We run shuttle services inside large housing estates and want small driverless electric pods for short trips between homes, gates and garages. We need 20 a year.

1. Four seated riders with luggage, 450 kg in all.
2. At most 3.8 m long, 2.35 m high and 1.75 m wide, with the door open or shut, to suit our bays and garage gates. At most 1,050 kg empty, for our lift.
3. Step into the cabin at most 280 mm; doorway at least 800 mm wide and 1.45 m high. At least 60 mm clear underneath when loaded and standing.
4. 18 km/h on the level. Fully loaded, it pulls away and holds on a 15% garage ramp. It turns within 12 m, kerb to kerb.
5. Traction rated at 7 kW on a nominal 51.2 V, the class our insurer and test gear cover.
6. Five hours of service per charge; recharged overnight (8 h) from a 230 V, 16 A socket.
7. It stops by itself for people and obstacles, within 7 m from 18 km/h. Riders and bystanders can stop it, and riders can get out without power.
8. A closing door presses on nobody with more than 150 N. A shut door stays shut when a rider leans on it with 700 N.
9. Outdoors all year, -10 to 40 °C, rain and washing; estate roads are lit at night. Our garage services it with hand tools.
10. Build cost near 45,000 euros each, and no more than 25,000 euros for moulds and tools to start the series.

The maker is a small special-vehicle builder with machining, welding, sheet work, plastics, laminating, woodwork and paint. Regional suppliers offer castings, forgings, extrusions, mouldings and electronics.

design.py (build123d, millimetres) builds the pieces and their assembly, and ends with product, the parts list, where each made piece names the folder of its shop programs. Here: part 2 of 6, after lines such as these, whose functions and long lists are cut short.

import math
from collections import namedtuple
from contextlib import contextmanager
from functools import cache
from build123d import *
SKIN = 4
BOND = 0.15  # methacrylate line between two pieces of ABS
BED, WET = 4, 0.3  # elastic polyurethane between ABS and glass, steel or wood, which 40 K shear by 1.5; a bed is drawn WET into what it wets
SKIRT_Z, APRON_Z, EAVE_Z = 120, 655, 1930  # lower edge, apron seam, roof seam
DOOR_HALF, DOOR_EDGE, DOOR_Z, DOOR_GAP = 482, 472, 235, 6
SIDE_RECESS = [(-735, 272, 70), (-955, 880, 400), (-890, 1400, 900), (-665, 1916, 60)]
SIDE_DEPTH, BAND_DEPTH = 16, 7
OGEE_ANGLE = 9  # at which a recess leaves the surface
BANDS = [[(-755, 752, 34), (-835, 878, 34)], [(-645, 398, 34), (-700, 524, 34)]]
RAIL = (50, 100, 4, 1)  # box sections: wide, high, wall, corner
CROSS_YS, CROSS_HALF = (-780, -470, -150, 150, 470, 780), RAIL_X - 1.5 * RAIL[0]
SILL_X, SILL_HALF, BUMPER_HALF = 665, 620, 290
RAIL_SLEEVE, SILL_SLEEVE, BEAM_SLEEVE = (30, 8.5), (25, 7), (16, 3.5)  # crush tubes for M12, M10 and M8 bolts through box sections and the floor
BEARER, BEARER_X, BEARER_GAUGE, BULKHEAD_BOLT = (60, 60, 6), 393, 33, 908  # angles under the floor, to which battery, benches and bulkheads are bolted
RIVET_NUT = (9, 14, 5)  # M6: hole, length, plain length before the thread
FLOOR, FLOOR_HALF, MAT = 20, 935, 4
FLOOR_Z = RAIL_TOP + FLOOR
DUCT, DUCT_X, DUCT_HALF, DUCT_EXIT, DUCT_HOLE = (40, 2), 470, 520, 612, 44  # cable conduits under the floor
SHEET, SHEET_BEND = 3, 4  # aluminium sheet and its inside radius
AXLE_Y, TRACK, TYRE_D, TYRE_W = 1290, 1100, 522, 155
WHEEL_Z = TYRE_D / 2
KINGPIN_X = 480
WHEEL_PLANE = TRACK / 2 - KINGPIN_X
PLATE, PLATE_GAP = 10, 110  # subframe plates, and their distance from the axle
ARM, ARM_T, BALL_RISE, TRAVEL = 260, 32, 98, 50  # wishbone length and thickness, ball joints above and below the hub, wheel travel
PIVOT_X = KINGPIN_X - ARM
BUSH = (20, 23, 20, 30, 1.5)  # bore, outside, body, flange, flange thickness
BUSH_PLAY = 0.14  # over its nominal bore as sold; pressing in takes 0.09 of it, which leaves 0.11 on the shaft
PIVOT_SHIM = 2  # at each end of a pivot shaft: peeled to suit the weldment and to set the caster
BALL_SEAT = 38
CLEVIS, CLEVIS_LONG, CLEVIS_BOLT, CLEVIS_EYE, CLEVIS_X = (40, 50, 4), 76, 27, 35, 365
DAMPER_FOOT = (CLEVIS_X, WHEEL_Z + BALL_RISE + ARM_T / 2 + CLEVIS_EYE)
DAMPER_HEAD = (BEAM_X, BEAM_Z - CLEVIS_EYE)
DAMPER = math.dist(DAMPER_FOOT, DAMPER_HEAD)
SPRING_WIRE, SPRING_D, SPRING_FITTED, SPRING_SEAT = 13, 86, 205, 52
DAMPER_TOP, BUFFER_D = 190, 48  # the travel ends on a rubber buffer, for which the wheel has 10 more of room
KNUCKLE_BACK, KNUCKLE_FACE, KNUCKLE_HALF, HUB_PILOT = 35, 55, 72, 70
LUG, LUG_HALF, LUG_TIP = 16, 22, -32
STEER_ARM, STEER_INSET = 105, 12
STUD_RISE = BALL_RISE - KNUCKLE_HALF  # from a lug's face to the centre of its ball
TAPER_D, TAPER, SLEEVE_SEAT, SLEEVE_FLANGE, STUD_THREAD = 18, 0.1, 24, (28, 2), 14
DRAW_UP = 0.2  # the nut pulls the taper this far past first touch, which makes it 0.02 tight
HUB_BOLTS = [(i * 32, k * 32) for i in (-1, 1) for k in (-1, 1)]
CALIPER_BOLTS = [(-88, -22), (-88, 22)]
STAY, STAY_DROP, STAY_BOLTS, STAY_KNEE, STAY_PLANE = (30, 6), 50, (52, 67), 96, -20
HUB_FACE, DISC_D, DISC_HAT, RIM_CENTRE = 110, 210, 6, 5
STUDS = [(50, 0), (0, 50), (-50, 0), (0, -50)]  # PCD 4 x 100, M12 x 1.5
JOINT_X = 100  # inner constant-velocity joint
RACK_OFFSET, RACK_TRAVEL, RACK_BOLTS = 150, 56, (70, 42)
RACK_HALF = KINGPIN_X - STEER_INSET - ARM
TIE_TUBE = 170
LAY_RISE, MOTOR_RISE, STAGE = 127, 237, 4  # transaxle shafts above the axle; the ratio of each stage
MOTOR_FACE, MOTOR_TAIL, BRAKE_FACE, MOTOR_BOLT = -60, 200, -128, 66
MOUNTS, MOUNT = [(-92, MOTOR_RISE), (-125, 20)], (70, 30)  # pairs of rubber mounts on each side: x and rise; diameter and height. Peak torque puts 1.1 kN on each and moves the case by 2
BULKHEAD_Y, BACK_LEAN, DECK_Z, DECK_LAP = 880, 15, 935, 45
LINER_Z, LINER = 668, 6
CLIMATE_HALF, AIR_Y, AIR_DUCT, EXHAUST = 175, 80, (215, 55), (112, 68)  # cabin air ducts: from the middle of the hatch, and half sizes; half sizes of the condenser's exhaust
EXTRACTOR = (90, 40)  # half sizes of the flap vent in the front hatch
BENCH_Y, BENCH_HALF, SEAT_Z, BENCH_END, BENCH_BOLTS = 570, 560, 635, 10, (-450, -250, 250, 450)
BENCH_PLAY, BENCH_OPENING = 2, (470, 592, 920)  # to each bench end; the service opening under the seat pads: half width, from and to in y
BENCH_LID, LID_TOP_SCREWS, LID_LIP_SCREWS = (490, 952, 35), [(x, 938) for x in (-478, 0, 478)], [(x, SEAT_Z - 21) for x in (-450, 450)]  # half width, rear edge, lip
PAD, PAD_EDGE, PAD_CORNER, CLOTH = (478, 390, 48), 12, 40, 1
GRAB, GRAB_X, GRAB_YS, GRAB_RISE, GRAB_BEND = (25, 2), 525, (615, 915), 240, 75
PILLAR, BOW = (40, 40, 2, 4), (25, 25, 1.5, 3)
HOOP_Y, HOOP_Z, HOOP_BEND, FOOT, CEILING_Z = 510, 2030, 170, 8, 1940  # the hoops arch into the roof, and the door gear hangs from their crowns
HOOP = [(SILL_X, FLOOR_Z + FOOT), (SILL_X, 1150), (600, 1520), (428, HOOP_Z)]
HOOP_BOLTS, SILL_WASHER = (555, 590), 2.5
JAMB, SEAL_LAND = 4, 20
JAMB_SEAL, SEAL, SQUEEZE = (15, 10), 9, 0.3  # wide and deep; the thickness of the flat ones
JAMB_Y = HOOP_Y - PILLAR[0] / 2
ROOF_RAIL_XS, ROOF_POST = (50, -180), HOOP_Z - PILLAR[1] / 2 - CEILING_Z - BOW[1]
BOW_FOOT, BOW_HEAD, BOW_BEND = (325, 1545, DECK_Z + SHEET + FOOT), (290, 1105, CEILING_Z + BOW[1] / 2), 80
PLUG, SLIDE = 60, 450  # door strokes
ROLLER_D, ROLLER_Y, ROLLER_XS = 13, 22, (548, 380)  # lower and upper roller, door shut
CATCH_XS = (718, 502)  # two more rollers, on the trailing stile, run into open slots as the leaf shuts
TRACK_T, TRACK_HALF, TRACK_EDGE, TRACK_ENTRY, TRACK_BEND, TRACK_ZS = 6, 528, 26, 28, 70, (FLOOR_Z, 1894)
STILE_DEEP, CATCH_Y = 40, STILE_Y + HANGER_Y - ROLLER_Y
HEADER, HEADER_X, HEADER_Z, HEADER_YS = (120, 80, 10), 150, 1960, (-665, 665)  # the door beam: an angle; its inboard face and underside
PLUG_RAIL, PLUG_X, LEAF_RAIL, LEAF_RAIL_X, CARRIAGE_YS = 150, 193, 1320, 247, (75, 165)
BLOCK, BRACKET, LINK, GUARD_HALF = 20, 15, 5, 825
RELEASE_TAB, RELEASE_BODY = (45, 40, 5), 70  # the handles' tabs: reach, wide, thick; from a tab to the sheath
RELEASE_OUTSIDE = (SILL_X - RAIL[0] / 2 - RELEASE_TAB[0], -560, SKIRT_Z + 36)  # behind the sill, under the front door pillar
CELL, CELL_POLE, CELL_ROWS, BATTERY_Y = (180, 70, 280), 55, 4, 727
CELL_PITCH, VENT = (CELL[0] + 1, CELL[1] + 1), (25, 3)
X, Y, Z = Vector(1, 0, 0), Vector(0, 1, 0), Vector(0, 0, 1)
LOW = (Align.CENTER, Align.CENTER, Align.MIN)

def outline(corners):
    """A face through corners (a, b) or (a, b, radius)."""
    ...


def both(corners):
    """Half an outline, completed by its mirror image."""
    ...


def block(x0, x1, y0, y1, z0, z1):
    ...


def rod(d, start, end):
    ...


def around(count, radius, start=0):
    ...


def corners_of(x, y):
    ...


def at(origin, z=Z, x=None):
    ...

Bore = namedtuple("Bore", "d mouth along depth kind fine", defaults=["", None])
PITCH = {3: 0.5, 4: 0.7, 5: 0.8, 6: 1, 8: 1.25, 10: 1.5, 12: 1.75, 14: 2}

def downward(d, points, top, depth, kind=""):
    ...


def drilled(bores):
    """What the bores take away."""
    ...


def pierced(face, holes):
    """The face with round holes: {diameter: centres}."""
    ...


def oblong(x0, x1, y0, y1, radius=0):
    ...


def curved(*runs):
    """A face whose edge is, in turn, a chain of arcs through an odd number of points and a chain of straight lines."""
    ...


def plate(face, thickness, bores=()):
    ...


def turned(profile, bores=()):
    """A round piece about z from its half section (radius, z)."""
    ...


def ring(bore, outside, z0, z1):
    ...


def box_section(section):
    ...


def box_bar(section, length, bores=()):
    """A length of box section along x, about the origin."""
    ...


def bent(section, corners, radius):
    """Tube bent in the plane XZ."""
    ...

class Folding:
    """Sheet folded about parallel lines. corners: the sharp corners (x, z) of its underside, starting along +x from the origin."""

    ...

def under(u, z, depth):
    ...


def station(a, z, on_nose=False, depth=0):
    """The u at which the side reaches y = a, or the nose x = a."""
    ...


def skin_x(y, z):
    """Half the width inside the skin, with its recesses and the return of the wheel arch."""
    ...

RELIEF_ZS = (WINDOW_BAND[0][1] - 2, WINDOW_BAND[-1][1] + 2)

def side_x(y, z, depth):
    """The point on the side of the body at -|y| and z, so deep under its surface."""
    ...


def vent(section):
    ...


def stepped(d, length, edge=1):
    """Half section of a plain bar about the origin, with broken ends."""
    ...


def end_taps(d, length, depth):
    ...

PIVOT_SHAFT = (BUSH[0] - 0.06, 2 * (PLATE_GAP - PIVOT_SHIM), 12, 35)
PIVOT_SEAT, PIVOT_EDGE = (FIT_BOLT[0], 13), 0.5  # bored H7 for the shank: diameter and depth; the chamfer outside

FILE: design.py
TRACK_ROD = (22, TIE_TUBE, 14, 30)
FINE = 1.5  # the pitch at the outer end: against 2 at the inner, a turn of the rod sets the toe by 0.5
TOMMY_BORES = [Bore(8, X * (TRACK_ROD[0] / 2), -X, TRACK_ROD[0])]


def make_pivot_shaft():
    d, length, thread, depth = PIVOT_SHAFT
    seats = [Bore(PIVOT_SEAT[0], Z * (end * length / 2), Z * -end, PIVOT_SEAT[1]) for end in (-1, 1)]
    return turned(stepped(d, length, PIVOT_EDGE), end_taps(thread, length, depth) + seats)


def make_track_rod():
    d, length, thread, depth = TRACK_ROD
    with BuildPart() as bar:
        add(turned(stepped(d, length), [Bore(thread, Z * (end * length / 2), Z * -end, depth) for end in (-1, 1)] + TOMMY_BORES))
        add(drilled([Bore(thread - pitch, Z * (end * length / 2), Z * -end, depth + 2 * pitch) for end, pitch in ((1, FINE), (-1, PITCH[thread]))]), mode=Mode.SUBTRACT)
    return bar.part


def make_pivot_bush():
    bore, seat, body, flange, rim = BUSH
    bore, outside = bore + BUSH_PLAY, seat + 0.08
    return turned([(bore / 2, -body), (outside / 2 - 0.5, -body), (outside / 2, 1.2 - body), (outside / 2, 0), (flange / 2, 0), (flange / 2, rim), (bore / 2, rim)])


def make_pivot_shim():
    return ring(13.5, 32, 0, PIVOT_SHIM)


def ball_socket(d):
    """The room for a ball and for the swing of its stud, which points to -z."""
    with BuildPart() as room:
        Sphere(d / 2 + 0.04)
        Cone(d * 0.62, d * 0.36, 20, align=(Align.CENTER, Align.CENTER, Align.MAX))
    return room.part


def make_ball_joint_housing():
    with BuildPart() as housing:
        add(turned([(0, -19), (22, -19), (22, -ARM_T / 2), (BALL_SEAT / 2 + 0.035, -ARM_T / 2), (BALL_SEAT / 2 + 0.035, 16), (BALL_SEAT / 2 - 2, 18), (0, 18)]))
        add(ball_socket(26), mode=Mode.SUBTRACT)
    return housing.part


STUD_END, TAPER_TOP = -STUD_RISE - LUG - 16, SLEEVE_FLANGE[1] - STUD_RISE
STUD_LIFT = TAPER_TOP - STUD_END + 2


def taper_radius(z):
    """z is measured from the face of the lug toward the ball."""
    return (TAPER_D - TAPER * (SLEEVE_FLANGE[1] - z)) / 2


def taper_seat():
    return turned([(0, -LUG), *((taper_radius(z), z) for z in (-LUG, SLEEVE_FLANGE[1])), (0, SLEEVE_FLANGE[1])])


SLEEVE_R, SLEEVE_END = (SLEEVE_SEAT + 0.06) / 2, 0.5 - LUG


def make_taper_sleeve():
    flange, rim = SLEEVE_FLANGE
    with BuildPart() as sleeve:
        add(turned([(0, SLEEVE_END), (SLEEVE_R - 1, SLEEVE_END), (SLEEVE_R, SLEEVE_END + 1), (SLEEVE_R, 0), (flange / 2, 0), (flange / 2, rim), (0, rim)]))
        add(taper_seat(), mode=Mode.SUBTRACT)
    return sleeve.part


def make_stud_nut():
    with BuildPart() as nut:
        add([make_nut(STUD_THREAD, 11, collar=3), ring(STUD_THREAD, 30, 0, 2.5)])
    return nut.part


@cache
def make_ball_stud(ball):
    r, small = STUD_THREAD / 2, 2 - LUG
    with BuildPart() as stud:
        Sphere(ball / 2)
        add(turned([(0, STUD_END), (r - 1, STUD_END), (r, STUD_END + 1), (r, small - STUD_RISE), *((taper_radius(z + DRAW_UP), z - STUD_RISE) for z in (small, SLEEVE_FLANGE[1] + 2)), (6.5, -8), (6.5, 0), (0, 0)]))
    return stud.part


def make_tie_rod_end():
    with BuildPart() as housing:
        add(turned([(0, -11), (14, -11), (16, -8), (16, 11), (12, 15), (0, 15)]))
        add([rod(18, X * 10, X * 30), rod(14, X * 30, X * 70)])
        add(ball_socket(22), mode=Mode.SUBTRACT)
    return housing.part


CLEVIS_BORES = [Bore(10.2, Vector(0, CLEVIS[0] / 2, CLEVIS_EYE), -Y, CLEVIS[0]), *(Bore(9, X * (side * CLEVIS_BOLT), Z, CLEVIS[2]) for side in (-1, 1))]


def make_damper_clevis():
    wide, high, wall = CLEVIS
    with BuildPart() as clevis:
        extrude(Plane.YZ * outline(both([(wide / 2, 0), (wide / 2, high), (wide / 2 - wall, high), (wide / 2 - wall, wall)])), CLEVIS_LONG / 2, both=True)
        add(drilled(CLEVIS_BORES), mode=Mode.SUBTRACT)
    return clevis.part


ARM_SWING = math.degrees(math.asin(TRAVEL / ARM))


def damper_stroke(angle):
    """How far the damper shortens as the wishbone rises by that angle."""
    pivot = Vector(PIVOT_X, WHEEL_Z + BALL_RISE)
    return DAMPER - (pivot + (Vector(DAMPER_FOOT) - pivot).rotate(Axis.Z, angle) - Vector(DAMPER_HEAD)).length


def damper_eye(z):
    half = CLEVIS[0] / 2 - CLEVIS[2] - 0.15
    return [rod(34, (0, -12, z), (0, 12, z)), rod(18, (0, -half, z), (0, half, z))], rod(10.1, (0, -20, z), (0, 20, z))


PISTON, PISTON_SPARE = (105, 130), 10  # when the buffer bears, the piston is still this far off the tube's floor
BUFFER_SEAT = SPRING_SEAT + SPRING_FITTED - 10


def make_damper_tube():
    eye, bore = damper_eye(0)
    with BuildPart() as tube:
        add(turned([(0, 10), (11, 10), (11, 30), (22, 40), (44, SPRING_SEAT - 6), (44, SPRING_SEAT), (29.5, SPRING_SEAT), (29.5, SPRING_SEAT + 8), (22, SPRING_SEAT + 10), (22, DAMPER_TOP), (0, DAMPER_TOP)]))
        add(eye)
        add([bore, rod(36, Z * (PISTON[0] - damper_stroke(ARM_SWING) - PISTON_SPARE), Z * (PISTON[1] - damper_stroke(-ARM_SWING))), rod(14.1, Z * PISTON[1], Z * DAMPER_TOP)], mode=Mode.SUBTRACT)
    return tube.part


def make_damper_rod():
    eye, bore = damper_eye(DAMPER)
    seat = SPRING_SEAT + SPRING_FITTED
    with BuildPart() as piston:
        add(turned([(0, PISTON[0]), (17.95, PISTON[0]), (17.95, PISTON[1]), (7, PISTON[1]), (7, BUFFER_SEAT), (27.5, BUFFER_SEAT), (29.5, seat - 8), (29.5, seat), (44, seat), (44, seat + 6), (11, seat + 14), (11, DAMPER - 10), (0, DAMPER - 10)]))
        add(eye)
        add(bore, mode=Mode.SUBTRACT)
    return piston.part


def make_bump_stop():
    r, tip = BUFFER_D / 2, DAMPER_TOP + damper_stroke(ARM_SWING)
    return turned([(7, tip), (r - 5, tip, 2), (r, tip + 16), (r, BUFFER_SEAT), (7, BUFFER_SEAT)])


def make_road_spring():
    return ring(SPRING_D - 2 * SPRING_WIRE, SPRING_D, 0, SPRING_FITTED)


# ---------------------------------------------------------------- knuckles, hubs, brakes, wheels
STAY_TAPS = [spot for x in STAY_BOLTS for spot in corners_of(x, STAY_DROP)]
KNUCKLE_BORES = [Bore(SLEEVE_SEAT, Vector(0, KNUCKLE_HALF, 0), -Y, 2 * KNUCKLE_HALF, "ream"), Bore(SLEEVE_SEAT, Vector(STEER_ARM, LUG / 2, -STEER_INSET), -Y, LUG, "ream")]


def knuckle_outline():
    half = [(STEER_ARM + 20, 30, 10), (80, KNUCKLE_HALF, 10), (-80, KNUCKLE_HALF, 10), (-102, 34, 10)]
    return outline([*half, *((x, -y, r) for x, y, r in reversed(half))])


def knuckle_lugs():
    """Two lugs for the ball joints, and the steering arm."""
    return [*(oblong(-LUG_HALF, LUG_HALF, side * (KNUCKLE_HALF - LUG), side * KNUCKLE_HALF, 3) for side in (-1, 1)), oblong(STEER_ARM - 20, STEER_ARM + 20, -LUG / 2, LUG / 2, 3)]


def make_knuckle():
    with BuildPart() as knuckle:
        web = pierced(knuckle_outline(), {HUB_PILOT: [(0, 0)], 10.5: HUB_BOLTS + CALIPER_BOLTS, 6: STAY_TAPS})
        extrude(Plane.XY.offset(KNUCKLE_BACK) * web, KNUCKLE_FACE - KNUCKLE_BACK)
        chamfer(knuckle.edges().filter_by(GeomType.CIRCLE).filter_by(lambda edge: abs(edge.radius - HUB_PILOT / 2) < 0.01).sort_by(Axis.Z)[-1], 0.8)
        extrude([Plane.XY.offset(LUG_TIP) * lug for lug in knuckle_lugs()], KNUCKLE_BACK - LUG_TIP)
        add(drilled(KNUCKLE_BORES), mode=Mode.SUBTRACT)
    return knuckle.part


def upward(d, points, bottom, depth, kind="tap"):
    return [Bore(d, Vector(x, y, bottom), Z, depth, kind) for x, y in points]


HUB_BORES, CALIPER_BORES = upward(10, HUB_BOLTS, KNUCKLE_FACE, 16), upward(10, CALIPER_BOLTS, KNUCKLE_FACE, 18)


def make_hub_housing():
    with BuildPart() as housing:
        add(turned([(24, 48), (HUB_PILOT / 2 - 0.8, 48), (HUB_PILOT / 2 - 0.03, 49), (HUB_PILOT / 2 - 0.03, KNUCKLE_FACE), (54, KNUCKLE_FACE), (54, 71), (38, 71), (38, 99.9), (24, 99.9)], HUB_BORES))
        add(block(50, 72, -9, 9, 57, 70))  # speed sensor
    return housing.part


def spline(z0, z1, play=0.0):
    with BuildPart() as teeth:
        with BuildSketch(Plane.XY.offset(z0)):
            RegularPolygon(12 + play, 8, major_radius=False)
        extrude(amount=z1 - z0)
    return teeth.part


def make_hub_spindle():
    with BuildPart() as spindle:
        add(turned([(0, 44), (28, 44), (28, 47.9), (23.96, 47.9), (23.96, 100), (62, 100), (62, HUB_FACE), (28, HUB_FACE), (28, 124), (27, 125), (21, 125), (21, 114), (0, 114)]))
        add([rod(12, (x, y, HUB_FACE), (x, y, HUB_FACE + 28)) for x, y in STUDS])
        add(spline(40, 120, 0.02), mode=Mode.SUBTRACT)
    return spindle.part


def make_brake_disc():
    top = HUB_FACE + DISC_HAT
    return turned([(28.1, HUB_FACE), (64, HUB_FACE), (64, 78), (DISC_D / 2, 78), (DISC_D / 2, 88), (70, 88), (70, top), (28.1, top)], downward(12.5, STUDS, top, DISC_HAT))


UNION_X, UNION_Z, PARKING_TAIL = -116, 44, -14


def make_brake_caliper():
    with BuildPart() as caliper:
        add(turned([(74, KNUCKLE_FACE), (128, KNUCKLE_FACE, 6), (128, 104, 10), (76, 104, 4), (76, 88.3), (108, 88.3), (108, 77.7), (74, 77.7)]))
        add(block(-140, -60, -42, 42, 0, 120), mode=Mode.INTERSECT)
        add(rod(14, (UNION_X, 0, UNION_Z), (UNION_X, 0, 58)))  # hose union
        add(drilled(CALIPER_BORES), mode=Mode.SUBTRACT)
    return caliper.part


def make_parking_caliper():
    """A rear caliper: its gear motor and self-locking spindle hold the wheel without power."""
    with BuildPart() as caliper:
        add([make_brake_caliper(), block(-125, -104, -16, 16, 30, 60), rod(36, (-123, 0, PARKING_TAIL), (-123, 0, 34))])
    return caliper.part


BEAD_R, FLANGE_R, WELL_R, RIM_HALF = 152, 169, 137, 57  # rim 12 x 4.5 J


def make_rim():
    seat, inner, outer = HUB_FACE + DISC_HAT, WHEEL_PLANE - RIM_HALF, WHEEL_PLANE + RIM_HALF
    barrel = [(FLANGE_R, inner - 3), (FLANGE_R, inner), (BEAD_R, inner), (BEAD_R, inner + 24), (WELL_R, inner + 36), (WELL_R, outer - 36), (BEAD_R, outer - 24), (BEAD_R, outer), (FLANGE_R, outer), (FLANGE_R, outer + 3), (BEAD_R - 3, outer + 3)]
    centre = [(BEAD_R - 3, outer - 12), (136, outer - 12), (120, seat + RIM_CENTRE), (28.1, seat + RIM_CENTRE), (28.1, seat), (119, seat), (135, outer - 17), (BEAD_R - 3, outer - 17)]
    well = [(BEAD_R - 3, outer - 22), (WELL_R - 3, outer - 34), (WELL_R - 3, inner + 34), (BEAD_R - 3, inner + 22), (BEAD_R - 3, inner - 3)]
    return turned(barrel + centre + well, downward(12.5, STUDS, seat + RIM_CENTRE, RIM_CENTRE) + downward(30, around(8, 96, 22.5), seat + RIM_CENTRE, RIM_CENTRE))


def make_tyre():
    top, half = TYRE_D / 2, TYRE_W / 2
    tread = [(12, top), (12, top - 5), (18, top - 5), (18, top), (half - 12, top, 20), (half + 2, 214, 50), (RIM_HALF, FLANGE_R + 1), (RIM_HALF, BEAD_R)]
    return turned([(c[1], WHEEL_PLANE + c[0], *c[2:]) for c in both([*tread, (RIM_HALF - 10, BEAD_R), (RIM_HALF - 8, FLANGE_R + 3), (half - 6, 214, 40), (half - 20, top - 12, 12)])])


# ---------------------------------------------------------------- traction drive
SHAFT_SPAN, SHAFT_D, STUB_END = KINGPIN_X - JOINT_X, 22, 135
RACE_D, CAGE_D, OUTER_BELL, INNER_BELL = 44, 52, (34, 12), (31, 20)  # bells: radius, and from the centre to the mouth


def make_outer_cv_joint():
    r, mouth = OUTER_BELL
    with BuildPart() as bell:
        add(turned([(0, -mouth), (r, -mouth), (r, 20, 12), (19, 36), (19, 44), (10, 44), (10, STUB_END), (0, STUB_END)]))
        add(spline(44, 110))
        Sphere(RACE_D / 2 + 0.04, mode=Mode.SUBTRACT)
        add(turned([(0, -mouth), (28, -mouth), (18, -4), (0, -4)]), mode=Mode.SUBTRACT)
    return bell.part


def make_inner_cv_joint():
    r, mouth = INNER_BELL
    with BuildPart() as bell:
        add(turned([(0, 26), (CAGE_D / 2, 26), (CAGE_D / 2, 2 - mouth), (CAGE_D / 2 - 2, 2 - mouth), (CAGE_D / 2 - 2, -mouth), (r, -mouth), (r, 32, 4), (16, 37), (16, 41), (0, 41)]))
        add(spline(41, 85))
    return bell.part


def make_plunging_cage():
    with BuildPart() as cage:
        Cylinder(CAGE_D / 2 - 0.04, 22)
        Sphere(RACE_D / 2 + 0.04, mode=Mode.SUBTRACT)
    return cage.part


def make_half_shaft():
    with BuildPart() as shaft:
        Cylinder(SHAFT_D / 2, SHAFT_SPAN, align=LOW)
        with Locations((0, 0, 0), (0, 0, SHAFT_SPAN)):
            Sphere(RACE_D / 2)
    return shaft.part


def make_boot(bell):
    """Bellows from the mouth of a bell to the shaft."""
    (r, mouth), neck, wall = bell, SHAFT_D / 2 + 0.1, 2.5
    folds = [(r - wall, 0), (r - wall, 6), (r - 10, 12), (r - 5, 18), (r - 14, 24), (r - 9, 30), (neck, 38), (neck, 46)]
    return turned([*((a, -mouth - z) for a, z in folds), *((a + wall, -mouth - z) for a, z in reversed(folds))])


def drum(radius, x0, x1, rise=0):
    """A cylinder along x, so far above the axle."""
    return rod(2 * radius, (x0, 0, rise), (x1, 0, rise))


def across(d, points, x, depth, kind="tap"):
    """Holes along x round the motor's axis; a negative depth goes toward -x."""
    return [Bore(d, Vector(x, y, MOTOR_RISE + z), X * math.copysign(1, depth), abs(depth), kind) for y, z in points]


def mount_bosses(spots):
    return [rod(60, (spot.X, math.copysign(46, spot.Y), spot.Z), spot) for spot in spots]


def mount_taps(spots):
    return [Bore(10, spot, Y * -math.copysign(1, spot.Y), 30, "tap") for spot in spots]


MOUNT_Y = PLATE_GAP - MOUNT[1]
DRIVE_MOUNTS = [Vector(x, end * MOUNT_Y, rise) for x, rise in both(MOUNTS) for end in (-1, 1)]
MOTOR_MOUNTS, CASE_MOUNTS = DRIVE_MOUNTS[-2:], DRIVE_MOUNTS[:-2]
MOTOR_BOLTS, BRAKE_BOLTS, ENCODER_BOLTS = corners_of(MOTOR_BOLT, MOTOR_BOLT), around(3, 60, 90), around(2, 32)
CASE_BORES = [*across(8, MOTOR_BOLTS, MOTOR_FACE, -14), *across(8, BRAKE_BOLTS, BRAKE_FACE, 18), *mount_taps(CASE_MOUNTS)]
MOTOR_BORES = across(4, ENCODER_BOLTS, MOTOR_TAIL, -10) + mount_taps(MOTOR_MOUNTS)
FINAL_R, FIRST_R = LAY_RISE / (STAGE + 1), (MOTOR_RISE - LAY_RISE) / (STAGE + 1)  # pitch radii of the pinions


def input_train(play=0.0, room=0.0):
    return [drum(15 + play, -186, MOTOR_FACE - 2 + 2 * room, MOTOR_RISE), drum(FIRST_R - 0.1 + room, -118 - play, -94 + play, MOTOR_RISE)]


def lay_train(play=0.0, room=0.0):
    return [drum(15 + play, -124 - play, 22 + play, LAY_RISE), drum(STAGE * FIRST_R - 0.1 + room, -117 - room, -95 + room, LAY_RISE), drum(FINAL_R - 0.1 + room, -14 - room, 14 + room, LAY_RISE)]


def final_train(play=0.0, room=0.0):
    return [drum(36 + play, -50 - play, 50 + play), drum(STAGE * FINAL_R - 0.1 + room, -13 - room, 13 + room)]


def motor_flange():
    return oblong(-80, 80, MOTOR_RISE - 80, MOTOR_RISE + 80, 14)


def make_transaxle_case():
    with BuildPart() as case:
        add([drum(107, -26, 26), drum(48, -58, 58), drum(29.5, -90, 28, LAY_RISE), drum(93, BRAKE_FACE, -84, LAY_RISE), drum(72, BRAKE_FACE, MOTOR_FACE, MOTOR_RISE)])
        extrude(Plane.YZ.offset(MOTOR_FACE) * motor_flange(), -14)
        add(mount_bosses(CASE_MOUNTS))
        add([block(MOUNTS[1][0], -MOUNTS[1][0], end * 46, end * 74, -5, 28) for end in (-1, 1)])  # arms to the lower mounts
        add([*input_train(0.05, 1), *lay_train(0.05, 1), *final_train(0.05, 1), drum(20.05, -60, 60), *drilled(CASE_BORES)], mode=Mode.SUBTRACT)
    return case.part


def along_x(solid, rise=0):
    return at(Z * rise, X, Y) * solid


def make_input_shaft():
    with BuildPart() as shaft:
        add(input_train())
        add(along_x(spline(-92, MOTOR_FACE, 0.02), MOTOR_RISE), mode=Mode.SUBTRACT)
        add(block(-186, -132, -20, 20, MOTOR_RISE + 13, MOTOR_RISE + 20), mode=Mode.SUBTRACT)  # flat for the brake hub
    return shaft.part


def make_layshaft():
    with BuildPart() as shaft:
        add(lay_train())
    return shaft.part


def make_differential():
    with BuildPart() as carrier:
        add(final_train())
        add([drum(20.05, -60, 60), drum(30, 7.95, 24.05), drum(30, -24.05, -7.95)], mode=Mode.SUBTRACT)
    return carrier.part


def make_side_gear():
    with BuildPart() as gear:
        add(turned([(0, 8), (24, 8), (29, 16), (29, 24), (20, 24), (20, JOINT_X - 41), (0, JOINT_X - 41)]))
        add(spline(12, 60, 0.02), mode=Mode.SUBTRACT)
    return gear.part


def make_motor_stator():
    with BuildPart() as stator:
        add(drum(74, MOTOR_FACE, MOTOR_TAIL, MOTOR_RISE))
        add([drum(79, x, x + 5, MOTOR_RISE) for x in range(-20, 181, 20)] + mount_bosses(MOTOR_MOUNTS))
        extrude(Plane.YZ.offset(MOTOR_FACE) * motor_flange(), 12)
        add(block(-10, 100, -35, 35, MOTOR_RISE + 62, MOTOR_RISE + 112))  # terminal box
        add([drum(47, -40.05, 180.05, MOTOR_RISE), drum(14.05, MOTOR_FACE, MOTOR_TAIL, MOTOR_RISE), *drilled(MOTOR_BORES + across(9, MOTOR_BOLTS, MOTOR_FACE, 12))], mode=Mode.SUBTRACT)
    return stator.part


def make_motor_rotor():
    with BuildPart() as rotor:
        add([drum(46, -15, 155, MOTOR_RISE), drum(20, -40, 180, MOTOR_RISE), drum(14, MOTOR_FACE, MOTOR_TAIL + 6, MOTOR_RISE), along_x(spline(-90, MOTOR_FACE), MOTOR_RISE)])
    return rotor.part


def make_motor_encoder():
    with BuildPart() as encoder:
        add([drum(39, MOTOR_TAIL, MOTOR_TAIL + 4, MOTOR_RISE), drum(26, MOTOR_TAIL, MOTOR_TAIL + 22, MOTOR_RISE)])
        add([drum(15, MOTOR_TAIL, MOTOR_TAIL + 11, MOTOR_RISE), *drilled(across(4.5, ENCODER_BOLTS, MOTOR_TAIL, 4))], mode=Mode.SUBTRACT)
    return encoder.part


def make_encoder_magnet():
    with BuildPart() as magnet:
        add(drum(10, MOTOR_TAIL + 6, MOTOR_TAIL + 10, MOTOR_RISE))
    return magnet.part


BRAKE_LONG = 66


def make_brake_magnet():
    with BuildPart() as magnet:
        add(drum(82, BRAKE_FACE - BRAKE_LONG, BRAKE_FACE, MOTOR_RISE))
        lever = Vector(BRAKE_FACE - 14, 0, MOTOR_RISE)
        add([rod(10, lever + Z * 78, lever + Z * 250), rod(24, lever + Z * 250, lever + Z * 290)])  # hand release for towing, under the front hatch
        add([drum(53, -148.2, -137.8, MOTOR_RISE), drum(24, -190, BRAKE_FACE, MOTOR_RISE), *drilled(across(9, BRAKE_BOLTS, BRAKE_FACE, -BRAKE_LONG))], mode=Mode.SUBTRACT)
    return magnet.part


def make_brake_rotor():
    with BuildPart() as rotor:
        add([drum(52, -148, -138, MOTOR_RISE), drum(22, -165, -134, MOTOR_RISE)])
        add(drum(15.02, -170, -130, MOTOR_RISE).cut(block(-170, -130, -20, 20, MOTOR_RISE + 13.02, MOTOR_RISE + 20)), mode=Mode.SUBTRACT)
    return rotor.part


MOUNT_BORES = downward(10, [(0, 0)], MOUNT[1], 12, "tap")


def make_rubber_mount():
    r, high = MOUNT[0] / 2, MOUNT[1]
    return turned([(0, -28), (5, -28), (5, 0), (r, 0), (r, 2.5), (r - 3, high / 2), (r, high - 2.5), (r, high), (0, high)], MOUNT_BORES)


# ---------------------------------------------------------------- steering
RACK_BACK = PLATE_GAP + PLATE - RACK_OFFSET  # the face that seats on the subframe
RACK_EAR = 15


def make_rack_housing():
    with BuildPart() as housing:
        add([drum(25, -112, 112), block(-85, 85, RACK_BACK, RACK_BACK + RACK_EAR, 0, RACK_BOLTS[1] + 14)])
        add([rod(50, (0, 18, -20), (0, 18, 60)), rod(96, (0, 24, 60), (0, 24, 105)), rod(56, (0, 24, 105), (0, 24, 125))])  # pinion, worm wheel, angle sensor
        add([rod(40, (-30, 72, 82), (50, 72, 82)), rod(76, (50, 72, 82), (175, 72, 82))])  # worm and motor
        add(drum(14.05, -120, 120).cut(block(-120, 120, 11.05, 20, -20, 20)), mode=Mode.SUBTRACT)
        add([rod(12.5, (side * RACK_BOLTS[0], RACK_BACK, RACK_BOLTS[1]), (side * RACK_BOLTS[0], 0, RACK_BOLTS[1])) for side in (-1, 1)], mode=Mode.SUBTRACT)
    return housing.part


def make_rack_bar():
    stop = 112 + RACK_TRAVEL
    with BuildPart() as bar:
        add(drum(14, -stop, stop).cut(block(-stop, stop, 11, 20, -20, 20)))
        for side in (-1, 1):
            add(drum(20, side * stop, side * (stop + 14)))
            extrude(oblong(side * (stop + 2), side * (RACK_HALF + 18), -18, 18, 8), LUG / 2, both=True)
            add(Pos(side * RACK_HALF, 0, LUG / 2) * taper_seat(), mode=Mode.SUBTRACT)
    return bar.part


TOE_BAR, TOE_HALF = (60, 70, 10), RACK_HALF + 28  # an angle: the rear tie rods end on it
TOE_BORES = [*(Bore(SLEEVE_SEAT, Vector(side * RACK_HALF, -RACK_BACK, TOE_BAR[2]), -Z, TOE_BAR[2], "ream") for side in (-1, 1)),
             *(Bore(12.5, Vector(side * RACK_BOLTS[0], 0, RACK_BOLTS[1] + TOE_BAR[2] - LUG / 2), Y, TOE_BAR[2]) for side in (-1, 1))]


def angle_bar(section, x0, x1, bores):
    wide, high, wall = section
    with BuildPart() as bar:
        extrude(Plane.YZ.offset(x0) * outline([(0, 0), (wide, 0), (wide, wall), (wall, wall), (wall, high), (0, high)]), x1 - x0)
        add(drilled(bores), mode=Mode.SUBTRACT)
    return bar.part


def make_toe_bar():
    return angle_bar(TOE_BAR, -TOE_HALF, TOE_HALF, TOE_BORES)


def toe_spacer_blank():
    return annulus(SLEEVE_SEAT + 14.4, 7)


def make_toe_spacer():
    return plate(toe_spacer_blank(), LUG - TOE_BAR[2])


# ---------------------------------------------------------------- floor, bulkheads, benches
BAY_BOLTS = corners_of(BEARER_X, 100)  # about the middle of each bench's bay
BENCH_TOE = BENCH_Y - 38
BEARER_BOLTS = (BENCH_TOE + 15, *(BATTERY_Y + y for _, y in BAY_BOLTS[2:]), BULKHEAD_BOLT)
BEARER_SPANS = (CROSS_YS[-2] + RAIL[0] / 2, CROSS_YS[-1] - RAIL[0] / 2), (CROSS_YS[-1] + RAIL[0] / 2, BULKHEAD_BOLT + 17)
FLOOR_BEARER_BORES, BULKHEAD_BEARER_BORES = (upward(9, [(y, BEARER_GAUGE) for y in ys], 0, BEARER[2], "") for ys in (BEARER_BOLTS[:2], BEARER_BOLTS[2:]))
FLOOR_BEARER_BORES += upward(VENT[0] + 1, [(BATTERY_Y, BEARER_GAUGE)], 0, BEARER[2], "")
PILOT = 3.5
# Bought electrical units: size, and sockets (x, y) on the lid
UNITS = {
    "Inverter": ((180, 160, 70), [(-60, -60), (-25, -60), (-60, 60), (-25, 60), (10, 60), (70, 60), (70, -60), (35, -60)]),
    "DC converter": ((100, 160, 55), [(0, 60), (-20, -60), (20, -60)]),
    "Navigation computer": ((180, 220, 75), [(-60, -90), (-20, -90), (20, -90), (60, -90), (20, 90), (60, 90)]),
    "Vehicle controller": ((120, 100, 35), [(-40, 0), (0, 0), (40, 0), (0, 30), (-20, -30)]),
    "Safety controller": ((120, 100, 35), [(x, y) for y in (30, 0, -30) for x in (-42, -14, 14, 42)]),
    "Steering relay": ((40, 56, 45), [(-9, 16), (9, 0), (-9, -16)]),
    "Door relay": ((40, 56, 45), [(-9, 16), (9, 0), (-9, -16)]),
    "Fuse block": ((80, 220, 35), [(x, y) for y in range(-90, 91, 30) for x in (-20, 20)]),
    "Radio unit": ((100, 90, 35), [(-25, 0), (25, 0)]),
    "Door controller": ((100, 90, 30), [(-25, 0), (25, 0), (0, 25), (0, -25)]),
    "Main fuse": ((80, 40, 45), [(25, 0), (-25, 0)]),
    "Current shunt": ((84, 36, 25), [(x, 0) for x in (30, 10, -10, -30)]),
    "Precharge relay": ((40, 56, 45), [(-9, 16), (9, 0), (-9, -16)]),
    "Isolator": ((80, 52, 70), [(-25, 12), (25, 12), (-12, -12), (12, -12)]),
    "Contactor": ((80, 56, 75), [(25, 0), (-25, 0), (8, 16)]),
    "Battery contactor": ((80, 52, 75), [(25, 0), (-25, 0), (4, 14)]),
    "Branch fuse box": ((80, 50, 45), [(x, y) for y in (-13, 13) for x in (28, 4, -20)]),
    "Battery manager": ((80, 160, 35), [(0, 60), (0, -60), (-20, -15), (20, 20), (-20, 25)]),
    "Charger": ((266, 134, 110), [(-100, -45), (100, -45), (-100, 45), (100, 45)]),
    "Junction box": ((266, 134, 45), [(x, y) for y in (40, 0, -40) for x in (-110, -60, -30, 0, 30, 60, 110)]),
}
FRONT_BAY = {"Contactor": (-300, -640), "Precharge relay": (-203, -640), "DC converter": (-480, -760), "Navigation computer": (-55, -BATTERY_Y), "Vehicle controller": (130, -660), "Safety controller": (130, -785), "Fuse block": (270, -BATTERY_Y),
             "Steering relay": (370, -765), "Door relay": (370, -695), "Radio unit": (480, -815), "Door controller": (480, -705)}
REAR_BAY = {"Main fuse": (-490, 856), "Isolator": (-490, 664), "Battery contactor": (-490, 718), "Branch fuse box": (-490, 771), "Current shunt": (-490, 816), "Battery manager": (490, 758)}
ISOLATOR_KEY = Vector(-518, BENCH_Y - 6, FLOOR_Z + 55)  # it stands in a hole in the front of the rear bench


def unit_feet(name, x=0, y=0):
    wide, deep, _ = UNITS[name][0]
    return [(x + a, y + b) for a, b in corners_of(wide / 2 + 7, deep / 2 - 12)]


def make_floor_bearer():
    return angle_bar(BEARER, *BEARER_SPANS[0], FLOOR_BEARER_BORES)


def make_bulkhead_bearer():
    return angle_bar(BEARER, *BEARER_SPANS[1], BULKHEAD_BEARER_BORES)


THRESHOLD_SCREWS = [(ROLLER_XS[0] + x, end * y) for x, y in ((0, HOOP_Y + 2), (PLUG, HOOP_Y + 2), (PLUG + 100, 445)) for end in (-1, 1)]
GUTTER = (16, 8)  # wide and deep, under the threshold's slots; grit and water leave by its holes


def floor_holes(side):
    """Holes of the half on that side, as it lies with its curved edge toward +x."""
    pilots = [(side * x, side * y) for name, spot in REAR_BAY.items() for x, y in unit_feet(name, *spot) if x * side > 0]
    pilots += [(x, end * (BENCH_TOE + 15)) for x in BENCH_BOLTS[2:] for end in (-1, 1)] + THRESHOLD_SCREWS * (side > 0)
    drains = [(ROLLER_XS[0], ROLLER_Y), (CATCH_XS[0], CATCH_Y), *((ROLLER_XS[0] + PLUG, y) for y in (220, 320, 420))]
    rear = {BEAM_SLEEVE[0] + 0.2: [(BEARER_X, y) for y in BEARER_BOLTS], SILL_SLEEVE[0] + 2: [(SILL_X, y) for y in HOOP_BOLTS], VENT[0] + 0.2: [(BEARER_X, BATTERY_Y)],
            DUCT_HOLE: [(DUCT_X, DUCT_EXIT)], **({GUTTER[0] + 2: drains} if side > 0 else {})}
    release = {15: [RELEASE_OUTSIDE[:2]]} if side > 0 else {}  # the handle's tail is sealed in with polyurethane
    return {PILOT: pilots, **release, **{d: [(x, end * y) for x, y in spots for end in (-1, 1)] for d, spots in rear.items()}}


FLOOR_YS = [*(810 * k / 12 for k in range(13)), 830, 850, 865, BULKHEAD_Y]


def floor_blank(side):
    edge = [(skin_x(y, FLOOR_Z - FLOOR / 2) - BED * (1 + (abs(y) > 840)), y) for y in (*(-y for y in FLOOR_YS[:0:-1]), *FLOOR_YS)]
    return pierced(curved(edge, [(610, FLOOR_HALF), (0, FLOOR_HALF), (0, -FLOOR_HALF), (610, -FLOOR_HALF)]), floor_holes(side))


def gutters():
    return roller_ways(0, GUTTER[0])


def make_left_floor():
    with BuildPart() as floor:
        add(plate(floor_blank(1), FLOOR))
        extrude([Plane.XY.offset(FLOOR) * way for way in gutters()], GUTTER[1], dir=-Z, mode=Mode.SUBTRACT)
    return floor.part


def make_right_floor():
    return plate(floor_blank(-1), FLOOR)


def make_transit_seal(lanes):
    return turned(stepped(DUCT_HOLE, FLOOR), [Bore(d, Vector(x, z, FLOOR / 2), -Z, FLOOR) for d, x, z in lanes.values()])

def floor_mat_blank():
    return oblong(-635, ROLLER_XS[0] - TRACK_EDGE - 1, 2 - BENCH_TOE, BENCH_TOE - 2, 5)


def make_floor_mat():
    return plate(floor_mat_blank(), MAT)


def back_y(z):
    """The cabin face of a bulkhead."""
    return BULKHEAD_Y + (z - FLOOR_Z) * math.tan(math.radians(BACK_LEAN))


BULKHEAD_START = BULKHEAD_Y + DECK_LAP
BULKHEAD_FOLD = Folding([(BULKHEAD_START - y, z - FLOOR_Z) for y, z in ((BULKHEAD_START, FLOOR_Z), (BULKHEAD_Y, FLOOR_Z), (back_y(DECK_Z), DECK_Z), (back_y(DECK_Z) + DECK_LAP, DECK_Z))])
GLAND_XS, GLAND_Z, BENCH_LIP_Z = [side * x for side in (-1, 1) for x in range(130, 331, 40)], 540, SEAT_Z + 25
BACK_BOLTS = [(x, back_y(DECK_Z) + 30) for x in (-450, -200, 200, 450)]


BULKHEAD_ZS = (275, 330, 410, 530, 660, 850, 880, 912)


def bulkhead_x(z):
    return round(skin_x(back_y(z) + SHEET, z) - BED)


def bulkhead_blank():
    up = lambda z: BULKHEAD_FOLD.flat(1, BULKHEAD_START - back_y(z), z - FLOOR_Z)
    half = [(0, 610), (up(258), 610), *((up(z), bulkhead_x(z)) for z in BULKHEAD_ZS), (up(916), 570), (BULKHEAD_FOLD.length, 570)]
    return pierced(pierced(outline([*half, *((s, -x) for s, x in reversed(half))]), {20.4: [(up(GLAND_Z), x) for x in GLAND_XS], RIVET_NUT[0]: [(up(BENCH_LIP_Z), x) for x in BENCH_BOLTS]}), {
        9: [(BULKHEAD_START - BULKHEAD_BOLT, side * BEARER_X) for side in (-1, 1)], 7: [(BULKHEAD_FOLD.flat(2, BULKHEAD_START - y, DECK_Z - FLOOR_Z), x) for x, y in BACK_BOLTS]})


def make_bulkhead():
    return BULKHEAD_FOLD.fold(bulkhead_blank())


# It carries the backrests where they stand above the bulkhead
BACK_START, BACK_TOP = back_y(DECK_Z) + DECK_LAP, 1060
BACK_FOLD = Folding([(0, 0), *((BACK_START - back_y(z), z - DECK_Z - SHEET) for z in (DECK_Z + SHEET, BACK_TOP))])


def back_support_blank():
    return pierced(oblong(0, BACK_FOLD.length, -PAD[0] + 8, PAD[0] - 8, 15), {7: [(BACK_START - y, x) for x, y in BACK_BOLTS]})


def make_back_support():
    return BACK_FOLD.fold(back_support_blank())


BOW_BOLTS = (-45, -80)
HATCH, HATCH_Y, HATCH_LAP = (235, 155), 1325, 32  # half sizes of the opening over each subframe; the drive and the climate unit lift out through it
HATCH_BOLTS = corners_of(HATCH[0] + HATCH_LAP / 2, 130)


def deck_blank():
    near = back_y(DECK_Z) + 6
    last = station(-near, DECK_Z + 9, depth=7)
    edge = [tuple(under(last * k / 24, DECK_Z + 9, 7))[:2] for k in range(-24, 25)]
    with BuildSketch() as blank:
        add(curved(edge, []))
        add(oblong(-HATCH[0], HATCH[0], -HATCH_Y - HATCH[1], HATCH[1] - HATCH_Y, 15), mode=Mode.SUBTRACT)
    face = pierced(blank.face(), {RIVET_NUT[0]: [(x, y - HATCH_Y) for x, y in HATCH_BOLTS], 7: [(x, -y) for x, y in BACK_BOLTS]})
    return pierced(face, {9: [(side * (BOW_FOOT[0] + x), -BOW_FOOT[1]) for side in (-1, 1) for x in BOW_BOLTS]})


def hatch_blank():
    x, y = (half + HATCH_LAP for half in HATCH)
    return pierced(oblong(-x, x, -y, y, 15), {6.6: HATCH_BOLTS})


def climate_hatch_blank():
    """The rear grille blows up the sloping screen and along the ceiling, the other draws from behind the backrests; each passes 600 m3/h at 5 m/s."""
    with BuildSketch() as blank:
        add(hatch_blank())
        with GridLocations(14, 2 * AIR_Y, 31, 2):
            SlotOverall(2 * AIR_DUCT[1], 10, rotation=90, mode=Mode.SUBTRACT)
    return blank.face()


def make_climate_hatch():
    return plate(climate_hatch_blank(), SHEET)


def extractor_outline(more):
    return oblong(-EXTRACTOR[0] - more, EXTRACTOR[0] + more, -EXTRACTOR[1] - more, EXTRACTOR[1] + more, 6 + more)


def deck_hatch_blank():
    with BuildSketch() as blank:
        add(hatch_blank())
        add(extractor_outline(0.5), mode=Mode.SUBTRACT)
    return blank.face()


def make_deck_hatch():
    return plate(deck_hatch_blank(), SHEET)


def make_extractor():
    with BuildPart() as frame:
        extrude(extractor_outline(12), SHEET)
        extrude(extractor_outline(0), -25)
        with BuildSketch(), GridLocations(0, 12.5, 1, 6):
            Rectangle(2 * EXTRACTOR[0] - 10, 10)
        extrude(amount=30, both=True, mode=Mode.SUBTRACT)
    return frame.part


def make_deck():
    return plate(deck_blank(), SHEET)


def arch_liner_blank():
    first, last = station(385, LINER_Z, True), station(-back_y(LINER_Z) - 12, LINER_Z)
    edge = [tuple(under(first + (last - first) * k / 24, LINER_Z, SKIN + BOND))[:2] for k in range(25)]
    return curved(edge, [(edge[0][0], edge[-1][1])])


def make_arch_liner():
    return plate(arch_liner_blank(), LINER)


BENCH_FOLD = Folding([(y - BENCH_TOE, z - FLOOR_Z) for y, z in ((BENCH_TOE, FLOOR_Z), (BENCH_Y + SHEET, FLOOR_Z), (BENCH_Y + SHEET, SEAT_Z - SHEET), *((back_y(z), z) for z in (SEAT_Z - SHEET, SEAT_Z + 42)))])


def bench_blank():
    along = lambda leg, y, z: BENCH_FOLD.flat(leg, y - BENCH_TOE, z - FLOOR_Z)
    with BuildSketch() as blank:
        add(oblong(0, BENCH_FOLD.length, -BENCH_HALF, BENCH_HALF, 4))
        with Locations(*((along(1, BENCH_Y, z), 0) for z in (FLOOR_Z + 70, SEAT_Z - 70))), GridLocations(20, 200, 3, 5):
            SlotOverall(160, 8, rotation=90, mode=Mode.SUBTRACT)  # cooling air for the bay
        add(oblong(*(along(2, y, SEAT_Z) for y in BENCH_OPENING[1:]), -BENCH_OPENING[0], BENCH_OPENING[0], 20), mode=Mode.SUBTRACT)
    bolts = [(s, side * x) for s, x in ((15, BEARER_X), *((along(2, y, SEAT_Z), GRAB_X) for y in GRAB_YS)) for side in (-1, 1)]
    rivet_nuts = [*((along(2, y, SEAT_Z), x) for x, y in LID_TOP_SCREWS), *((along(1, BENCH_Y, z), x) for x, z in LID_LIP_SCREWS)]
    return pierced(blank.face(), {5.5: [(15, x) for x in BENCH_BOLTS], 7: [(along(3, back_y(BENCH_LIP_Z), BENCH_LIP_Z), x) for x in BENCH_BOLTS],
                                  9: bolts + rivet_nuts, 64: [(along(1, BENCH_Y, ISOLATOR_KEY.Z), -ISOLATOR_KEY.X)]})


def make_bench():
    return BENCH_FOLD.fold(bench_blank())


LID_FRONT, LID_FOOT = BENCH_Y - SHEET, SEAT_Z + SHEET - BENCH_LID[2]
BENCH_LID_FOLD = Folding([(0, 0), (BENCH_LID[2], 0), (BENCH_LID[2], BENCH_LID[1] - LID_FRONT)])


def bench_lid_blank():
    """Five screws from the cabin free it, with its seat pads, and lay fuses, controllers and the battery's lid open."""
    holes = [*((z - LID_FOOT, x) for x, z in LID_LIP_SCREWS), *((BENCH_LID_FOLD.flat(1, BENCH_LID[2], y - LID_FRONT), x) for x, y in LID_TOP_SCREWS)]
    return pierced(oblong(0, BENCH_LID_FOLD.length, -BENCH_LID[0], BENCH_LID[0], 8), {7: holes})


def make_bench_lid():
    return BENCH_LID_FOLD.fold(bench_lid_blank())


END_HOLE, END_HOLE_D = (640, 570), 30  # for cables


def bench_end_blank():
    return pierced(outline([(BENCH_Y - 10, FLOOR_Z), (BULKHEAD_Y, FLOOR_Z), (back_y(880), 880), (back_y(880) - 90, 880, 40), (880, SEAT_Z + 60, 90), (BENCH_Y - 10, SEAT_Z + 60, 50)]), {END_HOLE_D: [END_HOLE]})


def make_bench_end():
    return plate(bench_end_blank(), BENCH_END)


PAD_BOARD = 9


def pad_outline(grow=0):
    return oblong(-PAD[0] / 2 - grow, PAD[0] / 2 + grow, -PAD[1] / 2 - grow, PAD[1] / 2 + grow, PAD_CORNER + grow)


def cushion(grow, bottom):
    with BuildPart() as pad:
        extrude(Plane.XY.offset(bottom) * pad_outline(grow), PAD[2] + grow - bottom)
        fillet(pad.edges().group_by(Axis.Z)[-1], PAD_EDGE + grow)
    return pad.part


def make_seat_board():
    return plate(pad_outline(), PAD_BOARD)


def make_seat_foam():
    return cushion(0, PAD_BOARD)


def make_seat_cover():
    with BuildPart() as cover:
        add(cushion(CLOTH, 1))
        add(cushion(0, 0), mode=Mode.SUBTRACT)
    return cover.part


GRAB_PATH = [(0, 0), (0, GRAB_RISE), (GRAB_YS[1] - GRAB_YS[0], GRAB_RISE), (GRAB_YS[1] - GRAB_YS[0], 0)]
GRAB_FOOT = [(0, 0), (19, 0), (20, 1), (20, 8), (GRAB[0] / 2 - GRAB[1] - 0.2, 8), (GRAB[0] / 2 - GRAB[1] - 0.2, 21), (GRAB[0] / 2 - GRAB[1] - 1.2, 22), (0, 22)]


def annulus(d, wall):
    return pierced(Face(Wire.make_circle(d / 2)), {d - 2 * wall: [(0, 0)]})


def make_handrail():
    return bent(annulus(*GRAB), GRAB_PATH, GRAB_BEND)


def make_handrail_foot():
    return turned(GRAB_FOOT, downward(8, [(0, 0)], 22, 22, "tap"))


GRAB_BACKING = 6


def grab_backing_blank():
    return pierced(oblong(GRAB_YS[0] - 30, GRAB_YS[1] + 50, -33, 33, 6), {9: [(y, 0) for y in GRAB_YS]})


def make_handrail_backing():
    return plate(grab_backing_blank(), GRAB_BACKING)


WALL_X, PANEL = PILLAR[0] / 2 - SILL_X, 4
WALL_SCREWS, STOP_BUTTONS, DOOR_BUTTON, SCREEN, SCREEN_BOLTS = (330, 700, 1040), [(-400, 1030), (400, 1030)], (-250, 1030), (0, 1000), corners_of(37.5, 37.5)  # VESA 75


def wall_liner_blank():
    return pierced(oblong(-HOOP_Y - 20, HOOP_Y + 20, FLOOR_Z + 14, 1115, 12), {5.5: [(end * HOOP_Y, z) for end in (-1, 1) for z in WALL_SCREWS], 22.3: [*STOP_BUTTONS, DOOR_BUTTON, SCREEN],
                                                                               4.5: [(SCREEN[0] + y, SCREEN[1] + z) for y, z in SCREEN_BOLTS]})


def make_wall_liner():
    return plate(wall_liner_blank(), PANEL)


LAMP_BOLTS, LINER_EDGE = [(0, -90), (0, 90)], HEADER_X - 50


def headliner_blank():
    return pierced(oblong(-470, LINER_EDGE, 6 - JAMB_Y, JAMB_Y - 6, 30), {4.5: LAMP_BOLTS, 14: [(0, 0)]})


def make_headliner():
    return plate(headliner_blank(), PANEL)


def end_headliner_blank():
    near, step, far = -HOOP_Y - 24, -GUARD_HALF - 15, 30 - BOW_HEAD[1]
    return outline([(-470, near, 30), (LINER_EDGE, near, 10), (LINER_EDGE, step, 10), (374, step, 20), (300, far, 40), (-300, far, 40)])


def make_end_headliner():
    return plate(end_headliner_blank(), PANEL)


# ---------------------------------------------------------------- upper frame
HOOP_BORES = [Bore(PILOT + 0.3, Vector(WALL_X, 0, z), -X, PILLAR[2] + 1) for z in WALL_SCREWS]
BOW_RUN = Vector(0, BOW_FOOT[1] - BOW_HEAD[1], BOW_HEAD[2] - BOW_FOOT[2])
BOW_LEAN = BOW_RUN.get_angle(Z)
BOW_PATH = both([(BOW_FOOT[0], 0), (BOW_FOOT[0], 250), (BOW_HEAD[0], BOW_RUN.length)])
BOW_BORES = [Bore(6, Vector(0, 0, BOW_RUN.length - BOW[1] / 2), Z, 3)]


def make_door_hoop():
    with BuildPart() as hoop:
        add(bent(box_section(PILLAR), both(HOOP), HOOP_BEND))
        add(drilled(HOOP_BORES), mode=Mode.SUBTRACT)
    return hoop.part


def make_end_bow():
    with BuildPart() as bow:
        add(bent(box_section(BOW), BOW_PATH, BOW_BEND))
        add(drilled(BOW_BORES), mode=Mode.SUBTRACT)
    return bow.part


def hoop_foot_blank():
    return pierced(oblong(-27, 27, JAMB_Y - 7, HOOP_BOLTS[1] + 20, 5), {11: [(0, y) for y in HOOP_BOLTS]})


def make_hoop_foot():
    return plate(hoop_foot_blank(), FOOT)


def bow_foot_blank():
    """The slanted end of the bow stands in its window."""
    half = BOW[0] / 2 + 0.1
    with BuildSketch() as blank:
        add(oblong(BOW_BOLTS[1] - 15, 24, -24, 24, 5))
        add(oblong(-half, half, -14.2, 14.2, 1), mode=Mode.SUBTRACT)
    return pierced(blank.face(), {9: [(x, 0) for x in BOW_BOLTS]})


def make_bow_foot():
    return plate(bow_foot_blank(), FOOT)


ROOF_RAIL_HALF = BOW_HEAD[1] - BOW[0] / 2 / math.cos(math.radians(BOW_LEAN))


def make_roof_rail():
    with BuildPart() as rail:
        add(box_bar(BOW, 2 * ROOF_RAIL_HALF + 40, vent(BOW)))
        for end in (-1, 1):
            split(bisect_by=Plane((end * ROOF_RAIL_HALF, 0, 0), z_dir=(end, 0, math.tan(math.radians(BOW_LEAN)))), keep=Keep.BOTTOM)
    return rail.part


def make_roof_post():
    return box_bar(BOW, ROOF_POST, vent(BOW))


def release_tab_blank():
    reach, wide, _ = RELEASE_TAB
    return pierced(outline([(reach, -wide / 2), (reach, wide / 2), (-wide / 2, wide / 2, 18), (-wide / 2, -wide / 2, 18)]), {22.3: [(0, 0)]})


def make_release_tab():
    return plate(release_tab_blank(), RELEASE_TAB[2])


BONDED_ZS = range(920, 1841, 92)


def skin_edge(y, depth, heights=BONDED_ZS):
    """The section of the body at y, so deep under its surface."""
    return [(p.X, p.Z) for p in (side_x(y, z, depth) for z in heights)]


RECESS_ZS = (SIDE_RECESS[0][1], SIDE_RECESS[-1][1])
LOWER_ZS = [*(RECESS_ZS[0] + 11.5 * k for k in range(5)), *sorted(z for (_, low, _), (_, high, _) in BANDS for k in range(4) for z in (low + 8 * k, high - 8 * k)), 895]
UPPER_ZS = [*(RECESS_ZS[1] - 10.5 * k for k in range(4, -1, -1)), EAVE_Z + 15]


def relief_edge(y, depth, heights):
    """The section of the side at y, through its recess and bands, so deep under its surface."""
    def ogee(run, full, width):
        t, lead = min(max(run / width, 0), 1), width * math.tan(math.radians(OGEE_ANGLE))
        return lead * t + (full - lead) * (t - math.sin(math.tau * t) / math.tau)

    def sunk(z):
        return min(ogee(z - RECESS_ZS[0], SIDE_DEPTH, 46), ogee(RECESS_ZS[1] - z, SIDE_DEPTH, 42)) + sum(ogee(min(z - low[1], high[1] - z), BAND_DEPTH, 24) for low, high in BANDS)

    return [skin_edge(y, sunk(z) + depth, [z])[0] for z in heights]


def seal_strip(y, outer, inner, glazed, steps):
    """A strip from sill to head between two depths. Between the heights glazed, its outer and inner edge stand further out by steps."""
    def side(depth, step):
        spans = ((BONDED_ZS[0], glazed[0], 0), (glazed[0] + 2, glazed[1] - 2, step), (glazed[1], UPPER_ZS[0] - 14, 0))
        return [relief_edge(y, depth, [FLOOR_Z, *LOWER_ZS]), *(relief_edge(y, depth - out, [low + (high - low) * k / 4 for k in range(5)]) for low, high, out in spans), relief_edge(y, depth, UPPER_ZS)]

    up, down = side(outer, steps[0]), [run[::-1] for run in reversed(side(inner, steps[1]))]
    with BuildSketch() as strip:
        add(curved(up[1], [], up[2], [], up[3], up[4] + down[0], down[1], [], down[2], [], down[3], down[4] + up[0]))
        add(oblong(0, 800, DOOR_Z + DOOR_GAP, EAVE_Z - SEAL), mode=Mode.INTERSECT)
    return strip.face()


IN_RECESS, ROOF_ZS = SIDE_DEPTH + SKIN + BED, [*range(1940, 2060, 10), *range(2060, 2085, 3)]
CLEAT, CLEAT_X, JAMB_HOLE, GROMMET = (30, 30, 6), (ROLLER_XS[1] - TRACK_EDGE, ROLLER_XS[1] + 46), (697, 600), 18
TRACK_BOLTS = [(sum(CLEAT_X) / 2 + x, y) for x, y in corners_of(20, JAMB_Y - JAMB - 19)]
CLEAT_Z = TRACK_ZS[1] + TRACK_T


def jamb_blank():
    roof = skin_edge(JAMB_Y, SKIN + BED, ROOF_ZS)
    inside = [(120, roof[-1][1]), (120, HOOP_Z), (310, HOOP_Z), (CLEAT_X[0] - 5, HOOP_Z - 30), (CLEAT_X[0] - 5, TRACK_ZS[1]), (440, TRACK_ZS[1]), (519, 1760), HOOP[2], HOOP[1], (SILL_X, 262)]
    face = curved(skin_edge(JAMB_Y, IN_RECESS), relief_edge(JAMB_Y, SKIN + BED, UPPER_ZS[:-1]), roof, inside + relief_edge(JAMB_Y, SKIN + BED, [262, *LOWER_ZS]))
    return pierced(face, {GROMMET: [JAMB_HOLE]})


def make_door_jamb():
    return plate(jamb_blank(), JAMB)


def make_grommet(hole, sheet, bore, sleeve=2):
    r = hole / 2
    return turned([(bore / 2, -1.2), (r + 1, -1.2), (r + 1, 0), (r, 0), (r, sheet), (r + 2, sheet), (r + 2, sheet + sleeve), (bore / 2, sheet + sleeve)])


def eave_edge(half, z, depth):
    return [(side_x(y, z, 0).X - depth, y) for y in (half * k / 6 for k in range(-6, 7))]


def door_head_blank():
    half = JAMB_Y - JAMB
    return curved(eave_edge(half, EAVE_Z + JAMB, SKIN + 1.5), [(474, half), (474, -half)])


def make_door_head():
    return plate(door_head_blank(), JAMB)


def head_seal_blank():
    """A lip under the roof's edge; the leaves' top edges push it up by 3."""
    outer, inner = (eave_edge(DOOR_HALF - 1, EAVE_Z - DOOR_GAP, depth) for depth in (0, 30))
    return curved(outer, [], inner[::-1], [])


def make_head_seal():
    return plate(head_seal_blank(), SEAL)


def leaf_edge(y, bottom):
    """The bonded edge of a stile: its straight runs below the waist, and its arcs above."""
    return relief_edge(y, SKIN + BED, [bottom, *LOWER_ZS]), skin_edge(y, IN_RECESS)


def jamb_strip(outer, inner, step=0):
    """Between two depths behind the leaf's skin. Where the leaf has only its pane, the outer edge stands further out by step."""
    return seal_strip(DOOR_EDGE - 1, SKIN + outer, SKIN + inner, (RELIEF_ZS[0] + 2, RELIEF_ZS[1] + 3), (step, 0))


SEAL_BED = JAMB_SEAL[1] * (1 - SQUEEZE)


def jamb_seal_blank():
    return jamb_strip(SEAL_BED - JAMB_SEAL[1], SEAL_BED, SKIN + BED)


def make_jamb_seal():
    return plate(jamb_seal_blank(), JAMB_SEAL[0])


def seal_land_blank():
    return jamb_strip(SEAL_BED, SEAL_BED + 18)


def make_door_stop():
    return plate(seal_land_blank(), SEAL_LAND)


CLEAT_BORES = downward(6, [(x - sum(CLEAT_X) / 2, JAMB_Y - JAMB - y) for x, y in TRACK_BOLTS if y > 0], CLEAT[2], CLEAT[2], "tap")


def make_track_cleat():
    half = (CLEAT_X[1] - CLEAT_X[0]) / 2
    return angle_bar(CLEAT, -half, half, CLEAT_BORES)


TRACK_RIB, TRACK_RIB_X, TRACK_RIB_Y = (135, 12), 486, 410  # long and thick; where the track is screwed to it
TRACK_RIB_BOLTS = [(TRACK_RIB_X, end * TRACK_RIB_Y) for end in (-1, 1)]
TRACK_RIB_BORES = [Bore(6, Vector(JAMB_Y - JAMB - TRACK_RIB_Y, 0, TRACK_RIB[1] / 2), Y, 12, "blind")]


def track_rib_blank():
    # It reaches out from the jamb under the door head, and backs the track's outer edge over a shut leaf's stile
    return oblong(0, TRACK_RIB[0], 0, EAVE_Z - CLEAT_Z)


def make_track_rib():
    return plate(track_rib_blank(), TRACK_RIB[1], TRACK_RIB_BORES)


PLUG_BOLTS, PLUG_PAD = (-60, 0, 60), 8
RAIL_SHIM = 2  # chosen at fitting: it levels the two plug rails and sets the height of the rollers
PLUG_PAD_BORES = downward(5, [(x, 0) for x in PLUG_BOLTS], PLUG_PAD, PLUG_PAD, "tap")


def plug_pad_blank():
    return oblong(-PLUG_RAIL / 2, PLUG_RAIL / 2, -15, 15, 3)


def make_rail_pad():
    return plate(plug_pad_blank(), PLUG_PAD, PLUG_PAD_BORES)


def rail_shim_blank():
    return pierced(plug_pad_blank(), {6: [(x, 0) for x in PLUG_BOLTS]})


def make_rail_shim():
    return plate(rail_shim_blank(), RAIL_SHIM)


# ---------------------------------------------------------------- beds and tapes behind the skin
def bead(sections):
    """Adhesive or tape, laid through these sections."""
    def flattened(points):
        middle = sum(points, Vector()) / len(points)
        normal = sum(((p - middle).cross(q - middle) for p, q in zip(points, points[1:] + points[:1])), Vector())
        return Wire.make_polygon([p.project_to_plane(Plane(middle, z_dir=normal)) for p in points])

    with BuildPart() as run:
        add(Solid.make_loft([flattened([Vector(p) for p in points]) for points in sections], ruled=True))
    return run.part


SIDE_ZS = [*LOWER_ZS, *range(920, 1841, 46)]
